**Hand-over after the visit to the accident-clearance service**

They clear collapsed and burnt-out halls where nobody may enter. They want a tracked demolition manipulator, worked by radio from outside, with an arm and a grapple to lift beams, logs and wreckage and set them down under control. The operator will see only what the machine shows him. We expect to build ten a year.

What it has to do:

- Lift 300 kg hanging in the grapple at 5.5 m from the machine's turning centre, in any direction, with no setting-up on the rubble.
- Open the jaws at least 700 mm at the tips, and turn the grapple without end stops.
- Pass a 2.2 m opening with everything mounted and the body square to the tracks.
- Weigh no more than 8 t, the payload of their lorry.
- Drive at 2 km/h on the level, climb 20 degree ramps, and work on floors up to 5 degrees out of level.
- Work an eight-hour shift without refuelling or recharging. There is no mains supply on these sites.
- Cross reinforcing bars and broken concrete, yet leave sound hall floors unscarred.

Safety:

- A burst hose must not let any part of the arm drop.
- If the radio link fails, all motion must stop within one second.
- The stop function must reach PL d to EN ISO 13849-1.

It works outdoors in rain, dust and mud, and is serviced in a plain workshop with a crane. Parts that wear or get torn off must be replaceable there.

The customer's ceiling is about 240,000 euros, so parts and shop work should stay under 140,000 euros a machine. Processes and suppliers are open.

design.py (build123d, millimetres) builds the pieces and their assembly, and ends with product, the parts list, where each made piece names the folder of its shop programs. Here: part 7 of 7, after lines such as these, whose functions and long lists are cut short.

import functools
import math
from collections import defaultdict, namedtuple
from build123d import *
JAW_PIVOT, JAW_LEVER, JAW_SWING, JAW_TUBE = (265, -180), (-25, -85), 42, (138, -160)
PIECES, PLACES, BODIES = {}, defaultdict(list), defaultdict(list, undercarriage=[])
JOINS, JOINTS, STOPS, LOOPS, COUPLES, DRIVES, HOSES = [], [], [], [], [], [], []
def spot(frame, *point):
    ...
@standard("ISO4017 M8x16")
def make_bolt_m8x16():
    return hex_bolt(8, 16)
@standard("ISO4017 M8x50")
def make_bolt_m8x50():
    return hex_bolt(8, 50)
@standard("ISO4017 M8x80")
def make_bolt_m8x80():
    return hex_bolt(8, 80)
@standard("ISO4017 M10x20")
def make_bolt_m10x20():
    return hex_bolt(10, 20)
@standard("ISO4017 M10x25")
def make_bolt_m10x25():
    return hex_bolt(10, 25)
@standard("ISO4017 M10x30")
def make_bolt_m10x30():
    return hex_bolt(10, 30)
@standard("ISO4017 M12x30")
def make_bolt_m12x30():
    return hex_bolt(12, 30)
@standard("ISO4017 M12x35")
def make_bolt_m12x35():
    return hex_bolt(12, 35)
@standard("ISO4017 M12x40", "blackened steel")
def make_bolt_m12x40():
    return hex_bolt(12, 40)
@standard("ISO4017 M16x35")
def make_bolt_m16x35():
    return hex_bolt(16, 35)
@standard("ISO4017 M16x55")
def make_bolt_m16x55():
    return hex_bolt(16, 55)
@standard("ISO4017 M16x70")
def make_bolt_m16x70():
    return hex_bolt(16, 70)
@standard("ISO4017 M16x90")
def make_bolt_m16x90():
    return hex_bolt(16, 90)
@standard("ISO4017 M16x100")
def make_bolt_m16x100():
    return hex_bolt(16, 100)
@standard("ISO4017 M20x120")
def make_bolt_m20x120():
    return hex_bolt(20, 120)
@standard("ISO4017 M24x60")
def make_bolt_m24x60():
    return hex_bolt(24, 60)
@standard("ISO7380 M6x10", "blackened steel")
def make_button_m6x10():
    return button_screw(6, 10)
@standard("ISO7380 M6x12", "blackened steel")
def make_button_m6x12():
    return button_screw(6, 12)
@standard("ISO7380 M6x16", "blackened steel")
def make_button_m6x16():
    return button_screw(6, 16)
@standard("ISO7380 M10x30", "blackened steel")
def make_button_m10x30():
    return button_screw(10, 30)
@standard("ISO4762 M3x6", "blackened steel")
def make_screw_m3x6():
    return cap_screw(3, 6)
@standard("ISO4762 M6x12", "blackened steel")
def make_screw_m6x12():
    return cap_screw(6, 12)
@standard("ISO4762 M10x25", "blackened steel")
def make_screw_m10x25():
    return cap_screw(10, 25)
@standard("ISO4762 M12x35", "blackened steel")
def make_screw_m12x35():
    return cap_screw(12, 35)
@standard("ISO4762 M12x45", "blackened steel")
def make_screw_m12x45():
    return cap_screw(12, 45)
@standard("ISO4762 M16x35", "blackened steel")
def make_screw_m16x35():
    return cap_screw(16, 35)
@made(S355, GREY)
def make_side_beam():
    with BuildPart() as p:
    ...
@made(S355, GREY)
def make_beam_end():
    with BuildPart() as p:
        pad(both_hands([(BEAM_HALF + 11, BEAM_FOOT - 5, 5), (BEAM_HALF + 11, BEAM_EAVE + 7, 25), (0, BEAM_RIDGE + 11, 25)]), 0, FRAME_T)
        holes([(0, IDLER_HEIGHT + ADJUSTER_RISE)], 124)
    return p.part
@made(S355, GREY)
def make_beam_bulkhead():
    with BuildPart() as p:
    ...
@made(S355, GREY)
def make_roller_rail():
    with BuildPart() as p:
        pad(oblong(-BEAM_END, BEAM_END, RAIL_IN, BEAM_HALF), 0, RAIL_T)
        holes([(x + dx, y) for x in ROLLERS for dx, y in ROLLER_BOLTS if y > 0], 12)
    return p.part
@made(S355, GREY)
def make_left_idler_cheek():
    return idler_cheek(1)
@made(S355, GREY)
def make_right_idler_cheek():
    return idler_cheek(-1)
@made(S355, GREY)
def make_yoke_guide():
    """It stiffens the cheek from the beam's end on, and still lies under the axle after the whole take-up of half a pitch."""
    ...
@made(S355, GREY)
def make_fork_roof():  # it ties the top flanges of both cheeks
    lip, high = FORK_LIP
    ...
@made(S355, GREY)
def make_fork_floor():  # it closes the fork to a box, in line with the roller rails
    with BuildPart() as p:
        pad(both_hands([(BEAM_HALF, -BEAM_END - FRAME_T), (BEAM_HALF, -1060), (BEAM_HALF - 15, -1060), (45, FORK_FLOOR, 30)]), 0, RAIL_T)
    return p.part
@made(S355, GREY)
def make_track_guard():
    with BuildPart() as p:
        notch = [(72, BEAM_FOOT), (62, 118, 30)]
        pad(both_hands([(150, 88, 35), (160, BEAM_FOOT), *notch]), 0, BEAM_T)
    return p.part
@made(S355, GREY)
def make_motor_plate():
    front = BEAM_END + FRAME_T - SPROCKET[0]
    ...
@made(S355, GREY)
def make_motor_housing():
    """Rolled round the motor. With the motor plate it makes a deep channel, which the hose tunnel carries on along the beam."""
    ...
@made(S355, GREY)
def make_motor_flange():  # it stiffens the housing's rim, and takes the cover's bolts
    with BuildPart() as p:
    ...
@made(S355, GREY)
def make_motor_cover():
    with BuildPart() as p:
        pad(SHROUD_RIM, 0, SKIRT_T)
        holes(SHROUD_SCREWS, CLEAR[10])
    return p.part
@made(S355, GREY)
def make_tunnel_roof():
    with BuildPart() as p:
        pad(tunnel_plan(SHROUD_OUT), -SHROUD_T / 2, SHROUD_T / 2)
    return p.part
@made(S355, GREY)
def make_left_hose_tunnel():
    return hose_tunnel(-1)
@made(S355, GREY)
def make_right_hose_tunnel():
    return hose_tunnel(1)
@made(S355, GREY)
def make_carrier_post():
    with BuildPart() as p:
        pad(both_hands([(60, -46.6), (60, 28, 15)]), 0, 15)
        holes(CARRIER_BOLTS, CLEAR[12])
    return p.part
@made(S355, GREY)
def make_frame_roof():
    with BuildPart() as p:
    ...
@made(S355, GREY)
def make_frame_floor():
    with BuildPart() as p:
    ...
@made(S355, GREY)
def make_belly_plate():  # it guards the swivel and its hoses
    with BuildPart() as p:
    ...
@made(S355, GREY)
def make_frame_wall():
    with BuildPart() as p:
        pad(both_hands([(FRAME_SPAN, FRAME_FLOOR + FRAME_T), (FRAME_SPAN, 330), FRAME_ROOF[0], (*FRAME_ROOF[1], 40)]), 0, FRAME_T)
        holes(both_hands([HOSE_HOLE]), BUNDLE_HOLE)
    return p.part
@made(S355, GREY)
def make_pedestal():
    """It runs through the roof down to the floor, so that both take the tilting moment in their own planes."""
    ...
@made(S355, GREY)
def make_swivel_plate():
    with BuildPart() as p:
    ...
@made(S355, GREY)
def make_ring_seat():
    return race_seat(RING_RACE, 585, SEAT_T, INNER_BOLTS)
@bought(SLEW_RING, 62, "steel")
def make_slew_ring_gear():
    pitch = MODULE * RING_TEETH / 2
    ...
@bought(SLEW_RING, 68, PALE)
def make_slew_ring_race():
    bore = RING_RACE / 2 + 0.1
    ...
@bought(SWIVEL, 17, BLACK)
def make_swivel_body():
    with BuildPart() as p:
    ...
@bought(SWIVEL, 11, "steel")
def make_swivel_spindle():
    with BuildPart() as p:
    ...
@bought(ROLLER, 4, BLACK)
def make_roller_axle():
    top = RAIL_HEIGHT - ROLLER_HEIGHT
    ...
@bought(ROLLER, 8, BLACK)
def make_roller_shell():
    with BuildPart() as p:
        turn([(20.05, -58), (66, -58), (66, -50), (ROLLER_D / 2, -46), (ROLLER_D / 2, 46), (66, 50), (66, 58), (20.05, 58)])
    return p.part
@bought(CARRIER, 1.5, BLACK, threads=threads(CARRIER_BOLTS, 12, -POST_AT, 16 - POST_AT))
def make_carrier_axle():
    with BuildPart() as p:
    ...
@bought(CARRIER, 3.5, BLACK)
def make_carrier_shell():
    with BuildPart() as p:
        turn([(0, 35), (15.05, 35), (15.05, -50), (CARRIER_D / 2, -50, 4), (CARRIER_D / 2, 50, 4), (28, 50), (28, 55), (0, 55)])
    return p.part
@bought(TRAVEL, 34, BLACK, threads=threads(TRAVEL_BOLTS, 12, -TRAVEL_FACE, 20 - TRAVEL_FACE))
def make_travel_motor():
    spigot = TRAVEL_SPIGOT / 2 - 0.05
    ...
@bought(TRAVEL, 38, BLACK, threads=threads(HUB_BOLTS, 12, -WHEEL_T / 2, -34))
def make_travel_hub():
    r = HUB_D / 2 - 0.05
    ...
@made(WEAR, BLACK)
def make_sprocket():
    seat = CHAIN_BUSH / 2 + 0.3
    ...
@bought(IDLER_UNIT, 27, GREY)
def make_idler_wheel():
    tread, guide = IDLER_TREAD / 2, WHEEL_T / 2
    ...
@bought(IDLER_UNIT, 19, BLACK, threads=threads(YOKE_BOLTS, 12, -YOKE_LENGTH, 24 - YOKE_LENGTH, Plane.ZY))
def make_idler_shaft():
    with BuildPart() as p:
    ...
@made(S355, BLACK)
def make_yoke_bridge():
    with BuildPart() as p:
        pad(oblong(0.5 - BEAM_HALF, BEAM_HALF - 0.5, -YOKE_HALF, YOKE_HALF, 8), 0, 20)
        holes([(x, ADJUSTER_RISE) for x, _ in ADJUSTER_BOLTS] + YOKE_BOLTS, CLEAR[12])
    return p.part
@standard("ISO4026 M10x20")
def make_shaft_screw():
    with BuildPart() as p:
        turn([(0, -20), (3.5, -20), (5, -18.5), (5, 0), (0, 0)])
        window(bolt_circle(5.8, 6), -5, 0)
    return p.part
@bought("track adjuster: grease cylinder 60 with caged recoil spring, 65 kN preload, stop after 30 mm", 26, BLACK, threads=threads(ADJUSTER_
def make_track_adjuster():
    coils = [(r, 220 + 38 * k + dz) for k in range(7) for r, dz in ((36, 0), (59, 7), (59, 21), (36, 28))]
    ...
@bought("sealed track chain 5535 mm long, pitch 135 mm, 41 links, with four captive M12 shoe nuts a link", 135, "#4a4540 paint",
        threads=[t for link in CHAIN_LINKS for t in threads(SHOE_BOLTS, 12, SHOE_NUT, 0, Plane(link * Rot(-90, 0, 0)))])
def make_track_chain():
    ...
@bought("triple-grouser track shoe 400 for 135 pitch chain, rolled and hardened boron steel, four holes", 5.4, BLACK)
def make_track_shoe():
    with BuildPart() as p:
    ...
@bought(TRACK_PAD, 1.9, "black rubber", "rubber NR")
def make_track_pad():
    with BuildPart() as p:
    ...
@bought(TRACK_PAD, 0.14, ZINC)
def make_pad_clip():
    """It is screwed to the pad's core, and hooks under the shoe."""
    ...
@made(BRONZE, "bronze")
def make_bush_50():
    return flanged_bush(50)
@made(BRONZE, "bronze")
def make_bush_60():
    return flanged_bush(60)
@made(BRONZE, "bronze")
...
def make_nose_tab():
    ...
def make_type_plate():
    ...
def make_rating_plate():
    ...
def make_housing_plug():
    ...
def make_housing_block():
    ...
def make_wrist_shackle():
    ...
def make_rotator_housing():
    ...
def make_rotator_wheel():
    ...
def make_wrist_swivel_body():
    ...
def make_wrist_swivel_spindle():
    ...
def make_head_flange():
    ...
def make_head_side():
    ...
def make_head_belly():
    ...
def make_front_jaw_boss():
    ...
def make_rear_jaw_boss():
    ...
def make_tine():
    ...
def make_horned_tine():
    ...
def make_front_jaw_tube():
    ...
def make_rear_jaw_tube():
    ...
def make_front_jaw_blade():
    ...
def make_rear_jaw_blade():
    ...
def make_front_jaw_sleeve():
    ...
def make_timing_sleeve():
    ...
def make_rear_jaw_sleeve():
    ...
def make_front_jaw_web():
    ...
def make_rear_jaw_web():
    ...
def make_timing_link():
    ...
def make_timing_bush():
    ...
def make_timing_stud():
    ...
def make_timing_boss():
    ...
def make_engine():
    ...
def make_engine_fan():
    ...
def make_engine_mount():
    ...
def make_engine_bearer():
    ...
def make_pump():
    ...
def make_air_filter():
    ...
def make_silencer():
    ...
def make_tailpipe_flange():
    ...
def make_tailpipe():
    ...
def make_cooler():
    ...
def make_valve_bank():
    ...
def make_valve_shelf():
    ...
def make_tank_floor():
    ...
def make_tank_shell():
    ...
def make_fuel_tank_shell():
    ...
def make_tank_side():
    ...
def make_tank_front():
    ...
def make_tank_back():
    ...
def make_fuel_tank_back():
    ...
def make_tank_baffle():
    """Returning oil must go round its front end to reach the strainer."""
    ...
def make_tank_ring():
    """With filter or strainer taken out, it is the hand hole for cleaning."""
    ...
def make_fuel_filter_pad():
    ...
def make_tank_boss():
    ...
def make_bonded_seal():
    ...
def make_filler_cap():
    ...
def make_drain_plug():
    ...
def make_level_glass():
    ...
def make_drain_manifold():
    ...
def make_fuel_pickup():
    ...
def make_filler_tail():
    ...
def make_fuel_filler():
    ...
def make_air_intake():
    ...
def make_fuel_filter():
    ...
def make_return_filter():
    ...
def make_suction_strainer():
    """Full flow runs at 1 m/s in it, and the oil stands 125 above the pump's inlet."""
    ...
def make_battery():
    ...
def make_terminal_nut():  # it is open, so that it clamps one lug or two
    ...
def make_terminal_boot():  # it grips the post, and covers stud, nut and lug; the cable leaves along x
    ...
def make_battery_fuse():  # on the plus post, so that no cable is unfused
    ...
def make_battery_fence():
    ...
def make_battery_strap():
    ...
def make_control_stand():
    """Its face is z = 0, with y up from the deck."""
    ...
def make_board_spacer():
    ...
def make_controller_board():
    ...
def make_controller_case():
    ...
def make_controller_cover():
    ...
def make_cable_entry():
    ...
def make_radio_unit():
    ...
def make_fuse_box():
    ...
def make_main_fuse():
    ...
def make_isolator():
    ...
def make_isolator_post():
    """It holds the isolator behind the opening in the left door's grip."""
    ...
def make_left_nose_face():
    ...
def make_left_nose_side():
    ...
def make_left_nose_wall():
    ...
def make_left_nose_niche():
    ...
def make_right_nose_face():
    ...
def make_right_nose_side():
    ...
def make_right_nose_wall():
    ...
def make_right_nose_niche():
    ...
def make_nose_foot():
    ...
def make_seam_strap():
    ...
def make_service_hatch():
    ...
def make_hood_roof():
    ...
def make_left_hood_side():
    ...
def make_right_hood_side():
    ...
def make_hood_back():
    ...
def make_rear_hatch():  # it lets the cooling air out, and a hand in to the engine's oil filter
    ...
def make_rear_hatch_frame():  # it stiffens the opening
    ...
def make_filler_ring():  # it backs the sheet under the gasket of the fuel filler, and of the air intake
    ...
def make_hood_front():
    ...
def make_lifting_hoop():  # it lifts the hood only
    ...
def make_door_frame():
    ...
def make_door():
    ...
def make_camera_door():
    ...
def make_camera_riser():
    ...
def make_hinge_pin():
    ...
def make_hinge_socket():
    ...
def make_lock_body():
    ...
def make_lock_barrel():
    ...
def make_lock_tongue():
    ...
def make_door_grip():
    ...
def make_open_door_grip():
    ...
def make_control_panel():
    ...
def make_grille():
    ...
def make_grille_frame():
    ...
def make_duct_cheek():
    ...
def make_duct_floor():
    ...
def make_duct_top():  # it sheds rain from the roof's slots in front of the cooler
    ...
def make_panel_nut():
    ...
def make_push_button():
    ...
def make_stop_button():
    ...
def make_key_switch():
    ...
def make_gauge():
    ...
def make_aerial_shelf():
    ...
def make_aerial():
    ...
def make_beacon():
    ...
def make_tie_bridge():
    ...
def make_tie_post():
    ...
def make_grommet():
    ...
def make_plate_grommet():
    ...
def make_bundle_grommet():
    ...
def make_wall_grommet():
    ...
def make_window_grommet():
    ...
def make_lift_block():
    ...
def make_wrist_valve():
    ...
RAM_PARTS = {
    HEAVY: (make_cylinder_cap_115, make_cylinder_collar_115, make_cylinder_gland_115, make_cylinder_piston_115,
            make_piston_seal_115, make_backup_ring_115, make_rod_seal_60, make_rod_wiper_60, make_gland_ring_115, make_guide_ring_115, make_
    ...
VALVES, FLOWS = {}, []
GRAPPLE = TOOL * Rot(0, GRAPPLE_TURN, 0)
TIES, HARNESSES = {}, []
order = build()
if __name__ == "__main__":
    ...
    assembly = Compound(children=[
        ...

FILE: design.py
        *[place * make_guide_ring_70() for place in PLACES["Guide ring 70"]],  # Guide ring 70
        *[place * make_piston_ring_70() for place in PLACES["Piston ring 70"]],  # Piston ring 70
        *[place * make_piston_seal_70() for place in PLACES["Piston seal 70"]],  # Piston seal 70
        *[place * make_backup_ring_70() for place in PLACES["Backup ring 70"]],  # Backup ring 70
        *[place * make_rod_seal_45() for place in PLACES["Rod seal 45"]],  # Rod seal 45
        *[place * make_rod_wiper_45() for place in PLACES["Rod wiper 45"]],  # Rod wiper 45
        *[place * make_gland_ring_70() for place in PLACES["Gland ring 70"]],  # Gland ring 70
        *[place * make_port_boss() for place in PLACES["Port boss"]],  # Port boss
        *[place * make_lift_barrel() for place in PLACES["Lift barrel"]],  # Lift barrel
        *[place * make_lift_rod() for place in PLACES["Lift rod"]],  # Lift rod
        *[place * make_knee_barrel() for place in PLACES["Knee barrel"]],  # Knee barrel
        *[place * make_knee_rod() for place in PLACES["Knee rod"]],  # Knee rod
        *[place * make_crowd_barrel() for place in PLACES["Crowd barrel"]],  # Crowd barrel
        *[place * make_crowd_rod() for place in PLACES["Crowd rod"]],  # Crowd rod
        *[place * make_tool_barrel() for place in PLACES["Tool barrel"]],  # Tool barrel
        *[place * make_tool_rod() for place in PLACES["Tool rod"]],  # Tool rod
        *[place * make_jaw_barrel() for place in PLACES["Jaw barrel"]],  # Jaw barrel
        *[place * make_jaw_rod() for place in PLACES["Jaw rod"]],  # Jaw rod
        *[place * make_crowd_stop_tube() for place in PLACES["Crowd stop tube"]],  # Crowd stop tube
        *[place * make_tool_stop_tube() for place in PLACES["Tool stop tube"]],  # Tool stop tube
        *[place * make_holding_valve() for place in PLACES["Holding valve"]],  # Holding valve
        *[place * make_crowd_holding_valve() for place in PLACES["Crowd holding valve"]],  # Crowd holding valve
        *[place * make_jaw_holding_valve() for place in PLACES["Jaw holding valve"]],  # Jaw holding valve
        *[place * make_banjo_bolt() for place in PLACES["Banjo bolt"]],  # Banjo bolt
        *[place * make_port_elbow() for place in PLACES["Port elbow"]],  # Port elbow
        *[place * make_deck_plate() for place in PLACES["Deck plate"]],  # Deck plate
        *[place * make_slew_drive_seat() for place in PLACES["Slew drive seat"]],  # Slew drive seat
        *[place * make_sump_cover() for place in PLACES["Sump cover"]],  # Sump cover
        *[place * make_deck_plug() for place in PLACES["Deck plug"]],  # Deck plug
        *[place * make_deck_ring() for place in PLACES["Deck ring"]],  # Deck ring
        *[place * make_deck_cheek() for place in PLACES["Deck cheek"]],  # Deck cheek
        *[place * make_foot_pin_tube() for place in PLACES["Foot pin tube"]],  # Foot pin tube
        *[place * make_cross_beam() for place in PLACES["Cross beam"]],  # Cross beam
        *[place * make_deck_rib() for place in PLACES["Deck rib"]],  # Deck rib
        *[place * make_ballast_wall() for place in PLACES["Ballast wall"]],  # Ballast wall
        *[place * make_left_skirt() for place in PLACES["Left skirt"]],  # Left skirt
        *[place * make_right_skirt() for place in PLACES["Right skirt"]],  # Right skirt
        *[place * make_left_chin() for place in PLACES["Left chin"]],  # Left chin
        *[place * make_right_chin() for place in PLACES["Right chin"]],  # Right chin
        *[place * make_swivel_stop() for place in PLACES["Swivel stop"]],  # Swivel stop
        *[place * make_lashing_ring() for place in PLACES["Lashing ring"]],  # Lashing ring
        *[place * make_lashing_plate() for place in PLACES["Lashing plate"]],  # Lashing plate
        *[place * make_lashing_gusset() for place in PLACES["Lashing gusset"]],  # Lashing gusset
        *[place * make_lock_nut_m16() for place in PLACES["Lock nut M16"]],  # Lock nut M16
        *[place * make_nut_m6() for place in PLACES["Nut M6"]],  # Nut M6
        *[place * make_nut_m8() for place in PLACES["Nut M8"]],  # Nut M8
        *[place * make_nut_m10() for place in PLACES["Nut M10"]],  # Nut M10
        *[place * make_nut_m16() for place in PLACES["Nut M16"]],  # Nut M16
        *[place * make_slew_drive() for place in PLACES["Slew drive"]],  # Slew drive
        *[place * make_slew_shaft() for place in PLACES["Slew shaft"]],  # Slew shaft
        *[place * make_slew_pinion() for place in PLACES["Slew pinion"]],  # Slew pinion
        *[place * make_pinion_washer() for place in PLACES["Pinion washer"]],  # Pinion washer
        *[place * make_ballast() for place in PLACES["Ballast"]],  # Ballast
        *[place * make_ballast_ear() for place in PLACES["Ballast ear"]],  # Ballast ear
        *[place * make_boom_web() for place in PLACES["Boom web"]],  # Boom web
        *[place * make_boom_front() for place in PLACES["Boom front"]],  # Boom front
        *[place * make_boom_back() for place in PLACES["Boom back"]],  # Boom back
        *[place * make_boom_lower_bulkhead() for place in PLACES["Boom lower bulkhead"]],  # Boom lower bulkhead
        *[place * make_boom_upper_bulkhead() for place in PLACES["Boom upper bulkhead"]],  # Boom upper bulkhead
        *[place * make_boom_foot_boss() for place in PLACES["Boom foot boss"]],  # Boom foot boss
        *[place * make_boom_head_boss() for place in PLACES["Boom head boss"]],  # Boom head boss
        *[place * make_lift_pin_tube() for place in PLACES["Lift pin tube"]],  # Lift pin tube
        *[place * make_knee_lug() for place in PLACES["Knee lug"]],  # Knee lug
        *[place * make_jib_web() for place in PLACES["Jib web"]],  # Jib web
        *[place * make_jib_belly() for place in PLACES["Jib belly"]],  # Jib belly
        *[place * make_jib_back() for place in PLACES["Jib back"]],  # Jib back
        *[place * make_jib_rear_bulkhead() for place in PLACES["Jib rear bulkhead"]],  # Jib rear bulkhead
        *[place * make_jib_middle_bulkhead() for place in PLACES["Jib middle bulkhead"]],  # Jib middle bulkhead
        *[place * make_jib_front_bulkhead() for place in PLACES["Jib front bulkhead"]],  # Jib front bulkhead
        *[place * make_knee_web() for place in PLACES["Knee web"]],  # Knee web
        *[place * make_left_knee_cheek() for place in PLACES["Left knee cheek"]],  # Left knee cheek
        *[place * make_right_knee_cheek() for place in PLACES["Right knee cheek"]],  # Right knee cheek
        *[place * make_knee_pin_tube() for place in PLACES["Knee pin tube"]],  # Knee pin tube
        *[place * make_nose_cheek() for place in PLACES["Nose cheek"]],  # Nose cheek
        *[place * make_nose_pin_tube() for place in PLACES["Nose pin tube"]],  # Nose pin tube
        *[place * make_crowd_lug() for place in PLACES["Crowd lug"]],  # Crowd lug
        *[place * make_stick_web() for place in PLACES["Stick web"]],  # Stick web
        *[place * make_stick_doubler() for place in PLACES["Stick doubler"]],  # Stick doubler
        *[place * make_heel_doubler() for place in PLACES["Heel doubler"]],  # Heel doubler
        *[place * make_stick_back() for place in PLACES["Stick back"]],  # Stick back
        *[place * make_stick_front() for place in PLACES["Stick front"]],  # Stick front
        *[place * make_stick_crown() for place in PLACES["Stick crown"]],  # Stick crown
        *[place * make_stick_boss() for place in PLACES["Stick boss"]],  # Stick boss
        *[place * make_stick_pin_tube() for place in PLACES["Stick pin tube"]],  # Stick pin tube
        *[place * make_rocker_boss() for place in PLACES["Rocker boss"]],  # Rocker boss
        *[place * make_hitch_boss() for place in PLACES["Hitch boss"]],  # Hitch boss
        *[place * make_lifting_eye() for place in PLACES["Lifting eye"]],  # Lifting eye
        *[place * make_rocker() for place in PLACES["Rocker"]],  # Rocker
        *[place * make_link_side() for place in PLACES["Link side"]],  # Link side
        *[place * make_link_face() for place in PLACES["Link face"]],  # Link face
        *[place * make_link_boss() for place in PLACES["Link boss"]],  # Link boss
        *[place * make_bundle_guide() for place in PLACES["Bundle guide"]],  # Bundle guide
        *[place * make_clamp_plate() for place in PLACES["Clamp plate"]],  # Clamp plate
        *[place * make_hose_clamp() for place in PLACES["Hose clamp"]],  # Hose clamp
        *[place * make_clamp_cover() for place in PLACES["Clamp cover"]],  # Clamp cover
        *[place * make_coupling_plate() for place in PLACES["Coupling plate"]],  # Coupling plate
        *[place * make_quick_coupling() for place in PLACES["Quick coupling"]],  # Quick coupling
        *[place * make_pipe_post() for place in PLACES["Pipe post"]],  # Pipe post
        *[place * make_jib_plug() for place in PLACES["Jib plug"]],  # Jib plug
        *[place * make_barrel_band() for place in PLACES["Barrel band"]],  # Barrel band
        *[place * make_barrel_strap() for place in PLACES["Barrel strap"]],  # Barrel strap
        *[place * make_pipe_saddle() for place in PLACES["Pipe saddle"]],  # Pipe saddle
        *[place * make_saddle_clip() for place in PLACES["Saddle clip"]],  # Saddle clip
        *[place * make_leak_valve() for place in PLACES["Leak valve"]],  # Leak valve
        *[place * make_camera_plate() for place in PLACES["Camera plate"]],  # Camera plate
        *[place * make_camera_stalk() for place in PLACES["Camera stalk"]],  # Camera stalk
        *[place * make_camera() for place in PLACES["Camera"]],  # Camera
        *[place * make_main_pin() for place in PLACES["Main pin"]],  # Main pin
        *[place * make_knee_pin() for place in PLACES["Knee pin"]],  # Knee pin
        *[place * make_lift_pin() for place in PLACES["Lift pin"]],  # Lift pin
        *[place * make_lug_pin() for place in PLACES["Lug pin"]],  # Lug pin
        *[place * make_heel_pin() for place in PLACES["Heel pin"]],  # Heel pin
        *[place * make_hitch_pin() for place in PLACES["Hitch pin"]],  # Hitch pin
        *[place * make_rocker_pin() for place in PLACES["Rocker pin"]],  # Rocker pin
        *[place * make_front_jaw_pin() for place in PLACES["Front jaw pin"]],  # Front jaw pin
        *[place * make_rear_jaw_pin() for place in PLACES["Rear jaw pin"]],  # Rear jaw pin
        *[place * make_hitch_side() for place in PLACES["Hitch side"]],  # Hitch side
        *[place * make_hitch_deck() for place in PLACES["Hitch deck"]],  # Hitch deck
        *[place * make_hitch_front() for place in PLACES["Hitch front"]],  # Hitch front
        *[place * make_tilt_actuator() for place in PLACES["Tilt actuator"]],  # Tilt actuator
        *[place * make_tilt_shaft() for place in PLACES["Tilt shaft"]],  # Tilt shaft
        *[place * make_housing_side() for place in PLACES["Housing side"]],  # Housing side
        *[place * make_housing_floor() for place in PLACES["Housing floor"]],  # Housing floor
        *[place * make_housing_end() for place in PLACES["Housing end"]],  # Housing end
        *[place * make_tilt_shim() for place in PLACES["Tilt shim"]],  # Tilt shim
        *[place * make_tilt_pilot() for place in PLACES["Tilt pilot"]],  # Tilt pilot
        *[place * make_housing_nose() for place in PLACES["Housing nose"]],  # Housing nose
        *[place * make_nose_tab() for place in PLACES["Nose tab"]],  # Nose tab
        *[place * make_type_plate() for place in PLACES["Type plate"]],  # Type plate
        *[place * make_rating_plate() for place in PLACES["Rating plate"]],  # Rating plate
        *[place * make_housing_plug() for place in PLACES["Housing plug"]],  # Housing plug
        *[place * make_housing_block() for place in PLACES["Housing block"]],  # Housing block
        *[place * make_wrist_shackle() for place in PLACES["Wrist shackle"]],  # Wrist shackle
        *[place * make_rotator_housing() for place in PLACES["Rotator housing"]],  # Rotator housing
        *[place * make_rotator_wheel() for place in PLACES["Rotator wheel"]],  # Rotator wheel
        *[place * make_wrist_swivel_body() for place in PLACES["Wrist swivel body"]],  # Wrist swivel body
        *[place * make_wrist_swivel_spindle() for place in PLACES["Wrist swivel spindle"]],  # Wrist swivel spindle
        *[place * make_head_flange() for place in PLACES["Head flange"]],  # Head flange
        *[place * make_head_side() for place in PLACES["Head side"]],  # Head side
        *[place * make_head_belly() for place in PLACES["Head belly"]],  # Head belly
        *[place * make_front_jaw_boss() for place in PLACES["Front jaw boss"]],  # Front jaw boss
        *[place * make_rear_jaw_boss() for place in PLACES["Rear jaw boss"]],  # Rear jaw boss
        *[place * make_tine() for place in PLACES["Tine"]],  # Tine
        *[place * make_horned_tine() for place in PLACES["Horned tine"]],  # Horned tine
        *[place * make_front_jaw_tube() for place in PLACES["Front jaw tube"]],  # Front jaw tube
        *[place * make_rear_jaw_tube() for place in PLACES["Rear jaw tube"]],  # Rear jaw tube
        *[place * make_front_jaw_blade() for place in PLACES["Front jaw blade"]],  # Front jaw blade
        *[place * make_rear_jaw_blade() for place in PLACES["Rear jaw blade"]],  # Rear jaw blade
        *[place * make_front_jaw_sleeve() for place in PLACES["Front jaw sleeve"]],  # Front jaw sleeve
        *[place * make_timing_sleeve() for place in PLACES["Timing sleeve"]],  # Timing sleeve
        *[place * make_rear_jaw_sleeve() for place in PLACES["Rear jaw sleeve"]],  # Rear jaw sleeve
        *[place * make_front_jaw_web() for place in PLACES["Front jaw web"]],  # Front jaw web
        *[place * make_rear_jaw_web() for place in PLACES["Rear jaw web"]],  # Rear jaw web
        *[place * make_timing_link() for place in PLACES["Timing link"]],  # Timing link
        *[place * make_timing_bush() for place in PLACES["Timing bush"]],  # Timing bush
        *[place * make_timing_stud() for place in PLACES["Timing stud"]],  # Timing stud
        *[place * make_timing_boss() for place in PLACES["Timing boss"]],  # Timing boss
        *[place * make_engine() for place in PLACES["Engine"]],  # Engine
        *[place * make_engine_fan() for place in PLACES["Engine fan"]],  # Engine fan
        *[place * make_engine_mount() for place in PLACES["Engine mount"]],  # Engine mount
        *[place * make_engine_bearer() for place in PLACES["Engine bearer"]],  # Engine bearer
        *[place * make_pump() for place in PLACES["Pump"]],  # Pump
        *[place * make_air_filter() for place in PLACES["Air filter"]],  # Air filter
        *[place * make_silencer() for place in PLACES["Silencer"]],  # Silencer
        *[place * make_tailpipe_flange() for place in PLACES["Tailpipe flange"]],  # Tailpipe flange
        *[place * make_tailpipe() for place in PLACES["Tailpipe"]],  # Tailpipe
        *[place * make_cooler() for place in PLACES["Cooler"]],  # Cooler
        *[place * make_valve_bank() for place in PLACES["Valve bank"]],  # Valve bank
        *[place * make_valve_shelf() for place in PLACES["Valve shelf"]],  # Valve shelf
        *[place * make_tank_floor() for place in PLACES["Tank floor"]],  # Tank floor
        *[place * make_tank_shell() for place in PLACES["Tank shell"]],  # Tank shell
        *[place * make_fuel_tank_shell() for place in PLACES["Fuel tank shell"]],  # Fuel tank shell
        *[place * make_tank_side() for place in PLACES["Tank side"]],  # Tank side
        *[place * make_tank_front() for place in PLACES["Tank front"]],  # Tank front
        *[place * make_tank_back() for place in PLACES["Tank back"]],  # Tank back
        *[place * make_fuel_tank_back() for place in PLACES["Fuel tank back"]],  # Fuel tank back
        *[place * make_tank_baffle() for place in PLACES["Tank baffle"]],  # Tank baffle
        *[place * make_tank_ring() for place in PLACES["Tank ring"]],  # Tank ring
        *[place * make_fuel_filter_pad() for place in PLACES["Fuel filter pad"]],  # Fuel filter pad
        *[place * make_tank_boss() for place in PLACES["Tank boss"]],  # Tank boss
        *[place * make_bonded_seal() for place in PLACES["Bonded seal"]],  # Bonded seal
        *[place * make_filler_cap() for place in PLACES["Filler cap"]],  # Filler cap
        *[place * make_drain_plug() for place in PLACES["Drain plug"]],  # Drain plug
        *[place * make_level_glass() for place in PLACES["Level glass"]],  # Level glass
        *[place * make_drain_manifold() for place in PLACES["Drain manifold"]],  # Drain manifold
        *[place * make_fuel_pickup() for place in PLACES["Fuel pickup"]],  # Fuel pickup
        *[place * make_filler_tail() for place in PLACES["Filler tail"]],  # Filler tail
        *[place * make_fuel_filler() for place in PLACES["Fuel filler"]],  # Fuel filler
        *[place * make_air_intake() for place in PLACES["Air intake"]],  # Air intake
        *[place * make_fuel_filter() for place in PLACES["Fuel filter"]],  # Fuel filter
        *[place * make_return_filter() for place in PLACES["Return filter"]],  # Return filter
        *[place * make_suction_strainer() for place in PLACES["Suction strainer"]],  # Suction strainer
        *[place * make_battery() for place in PLACES["Battery"]],  # Battery
        *[place * make_terminal_nut() for place in PLACES["Terminal nut"]],  # Terminal nut
        *[place * make_terminal_boot() for place in PLACES["Terminal boot"]],  # Terminal boot
        *[place * make_battery_fuse() for place in PLACES["Battery fuse"]],  # Battery fuse
        *[place * make_battery_fence() for place in PLACES["Battery fence"]],  # Battery fence
        *[place * make_battery_strap() for place in PLACES["Battery strap"]],  # Battery strap
        *[place * make_control_stand() for place in PLACES["Control stand"]],  # Control stand
        *[place * make_board_spacer() for place in PLACES["Board spacer"]],  # Board spacer
        *[place * make_controller_board() for place in PLACES["Controller board"]],  # Controller board
        *[place * make_controller_case() for place in PLACES["Controller case"]],  # Controller case
        *[place * make_controller_cover() for place in PLACES["Controller cover"]],  # Controller cover
        *[place * make_cable_entry() for place in PLACES["Cable entry"]],  # Cable entry
        *[place * make_radio_unit() for place in PLACES["Radio unit"]],  # Radio unit
        *[place * make_fuse_box() for place in PLACES["Fuse box"]],  # Fuse box
        *[place * make_main_fuse() for place in PLACES["Main fuse"]],  # Main fuse
        *[place * make_isolator() for place in PLACES["Isolator"]],  # Isolator
        *[place * make_isolator_post() for place in PLACES["Isolator post"]],  # Isolator post
        *[place * make_left_nose_face() for place in PLACES["Left nose face"]],  # Left nose face
        *[place * make_left_nose_side() for place in PLACES["Left nose side"]],  # Left nose side
        *[place * make_left_nose_wall() for place in PLACES["Left nose wall"]],  # Left nose wall
        *[place * make_left_nose_niche() for place in PLACES["Left nose niche"]],  # Left nose niche
        *[place * make_right_nose_face() for place in PLACES["Right nose face"]],  # Right nose face
        *[place * make_right_nose_side() for place in PLACES["Right nose side"]],  # Right nose side
        *[place * make_right_nose_wall() for place in PLACES["Right nose wall"]],  # Right nose wall
        *[place * make_right_nose_niche() for place in PLACES["Right nose niche"]],  # Right nose niche
        *[place * make_nose_foot() for place in PLACES["Nose foot"]],  # Nose foot
        *[place * make_seam_strap() for place in PLACES["Seam strap"]],  # Seam strap
        *[place * make_service_hatch() for place in PLACES["Service hatch"]],  # Service hatch
        *[place * make_hood_roof() for place in PLACES["Hood roof"]],  # Hood roof
        *[place * make_left_hood_side() for place in PLACES["Left hood side"]],  # Left hood side
        *[place * make_right_hood_side() for place in PLACES["Right hood side"]],  # Right hood side
        *[place * make_hood_back() for place in PLACES["Hood back"]],  # Hood back
        *[place * make_rear_hatch() for place in PLACES["Rear hatch"]],  # Rear hatch
        *[place * make_rear_hatch_frame() for place in PLACES["Rear hatch frame"]],  # Rear hatch frame
        *[place * make_filler_ring() for place in PLACES["Filler ring"]],  # Filler ring
        *[place * make_hood_front() for place in PLACES["Hood front"]],  # Hood front
        *[place * make_lifting_hoop() for place in PLACES["Lifting hoop"]],  # Lifting hoop
        *[place * make_door_frame() for place in PLACES["Door frame"]],  # Door frame
        *[place * make_door() for place in PLACES["Door"]],  # Door
        *[place * make_camera_door() for place in PLACES["Camera door"]],  # Camera door
        *[place * make_camera_riser() for place in PLACES["Camera riser"]],  # Camera riser
        *[place * make_hinge_pin() for place in PLACES["Hinge pin"]],  # Hinge pin
        *[place * make_hinge_socket() for place in PLACES["Hinge socket"]],  # Hinge socket
        *[place * make_lock_body() for place in PLACES["Lock body"]],  # Lock body
        *[place * make_lock_barrel() for place in PLACES["Lock barrel"]],  # Lock barrel
        *[place * make_lock_tongue() for place in PLACES["Lock tongue"]],  # Lock tongue
        *[place * make_door_grip() for place in PLACES["Door grip"]],  # Door grip
        *[place * make_open_door_grip() for place in PLACES["Open door grip"]],  # Open door grip
        *[place * make_control_panel() for place in PLACES["Control panel"]],  # Control panel
        *[place * make_grille() for place in PLACES["Grille"]],  # Grille
        *[place * make_grille_frame() for place in PLACES["Grille frame"]],  # Grille frame
        *[place * make_duct_cheek() for place in PLACES["Duct cheek"]],  # Duct cheek
        *[place * make_duct_floor() for place in PLACES["Duct floor"]],  # Duct floor
        *[place * make_duct_top() for place in PLACES["Duct top"]],  # Duct top
        *[place * make_panel_nut() for place in PLACES["Panel nut"]],  # Panel nut
        *[place * make_push_button() for place in PLACES["Push button"]],  # Push button
        *[place * make_stop_button() for place in PLACES["Stop button"]],  # Stop button
        *[place * make_key_switch() for place in PLACES["Key switch"]],  # Key switch
        *[place * make_gauge() for place in PLACES["Gauge"]],  # Gauge
        *[place * make_aerial_shelf() for place in PLACES["Aerial shelf"]],  # Aerial shelf
        *[place * make_aerial() for place in PLACES["Aerial"]],  # Aerial
        *[place * make_beacon() for place in PLACES["Beacon"]],  # Beacon
        *[place * make_tie_bridge() for place in PLACES["Tie bridge"]],  # Tie bridge
        *[place * make_tie_post() for place in PLACES["Tie post"]],  # Tie post
        *[place * make_grommet() for place in PLACES["Grommet"]],  # Grommet
        *[place * make_plate_grommet() for place in PLACES["Plate grommet"]],  # Plate grommet
        *[place * make_bundle_grommet() for place in PLACES["Bundle grommet"]],  # Bundle grommet
        *[place * make_wall_grommet() for place in PLACES["Wall grommet"]],  # Wall grommet
        *[place * make_window_grommet() for place in PLACES["Window grommet"]],  # Window grommet
        *[place * make_lift_block() for place in PLACES["Lift block"]],  # Lift block
        *[place * make_wrist_valve() for place in PLACES["Wrist valve"]],  # Wrist valve
    ])

    product = {
        "name": "Tracked remote demolition manipulator",
        "yearly": 10,
        "pieces": PIECES, "bodies": BODIES, "joins": JOINS, "joints": JOINTS, "stops": STOPS, "loops": LOOPS, "couples": COUPLES, "drives": DRIVES,
        "order": order,
        # Oil: the diesel's pump gives up to 110 l/min and 250 bar, 30 kW at most, to the valve bank. Its sections feed both tracks (through the
        # centre swivel), the slew drive, the lift, knee, crowd and tool cylinders, and the wrist valve, which feeds tilt, rotator and jaws.
        # +24V: two batteries, through the 250 A fuse on their post, the isolator and the 175 A fuse to the starter (200 A for seconds) and the 45 A alternator,
        # and on through the 10 A fuse to J1 (Supply). With the key off, only PILOT (1 A, to the key switch) is live.
        # AUX, 24 V 1 A, behind the key: buttons and stop button (J5), the beacon (J6, driver Q3) by Panel, +3V3 (0.5 A), and main relay K3.
        # RADIO, 24 V 4 A, behind K3: radio unit (J7) by Radio; it feeds five cameras, 0.5 A each, by Arm and the three camera cables.
        # SAFE, 24 V 5 A, behind K3 and both stop relays, whose coils each hang on a contact of the stop button and one of the receiver:
        # valve bank 2.4 A (J3), governor with start and glow relays 0.7 A (J4, drivers Q4 and Q5), by Drives and commanded over CAN.
        # Without it the spools centre, holding valves and spring brakes close, and the engine stops.
        # ARM, 24 V 2 A, fused off SAFE: wrist valve 1 A (J2) by Arm, on a CAN bus of its own, so that a crushed cable stops the wrist only.
        "cables": HOSES,
        "harnesses": HARNESSES,
        "tools": [{"on": "Head belly-1", "at": spot(GRAPPLE, 0, -550, 0), "payload_kg": 300}],
        "spec": {"grams": 7300000, "volts": 24, "flows": FLOWS},
        "show": [{"move": {"left track": 180, "right track": 180}, "seconds": 1},
                 {"move": {"slew": -30, "boom": -25, "jib": 10, "stick": 0, "pitch": -7, "rotate": -20}, "seconds": 1.6},
                 {"move": {"jaws": -JAW_SWING}, "seconds": 0.8},
                 {"move": {"slew": 45, "boom": -15, "jib": 20, "stick": 20, "pitch": -45, "tilt": 15, "rotate": 70}, "seconds": 2},
                 {"move": {"jaws": 0}, "seconds": 0.8}],
    }
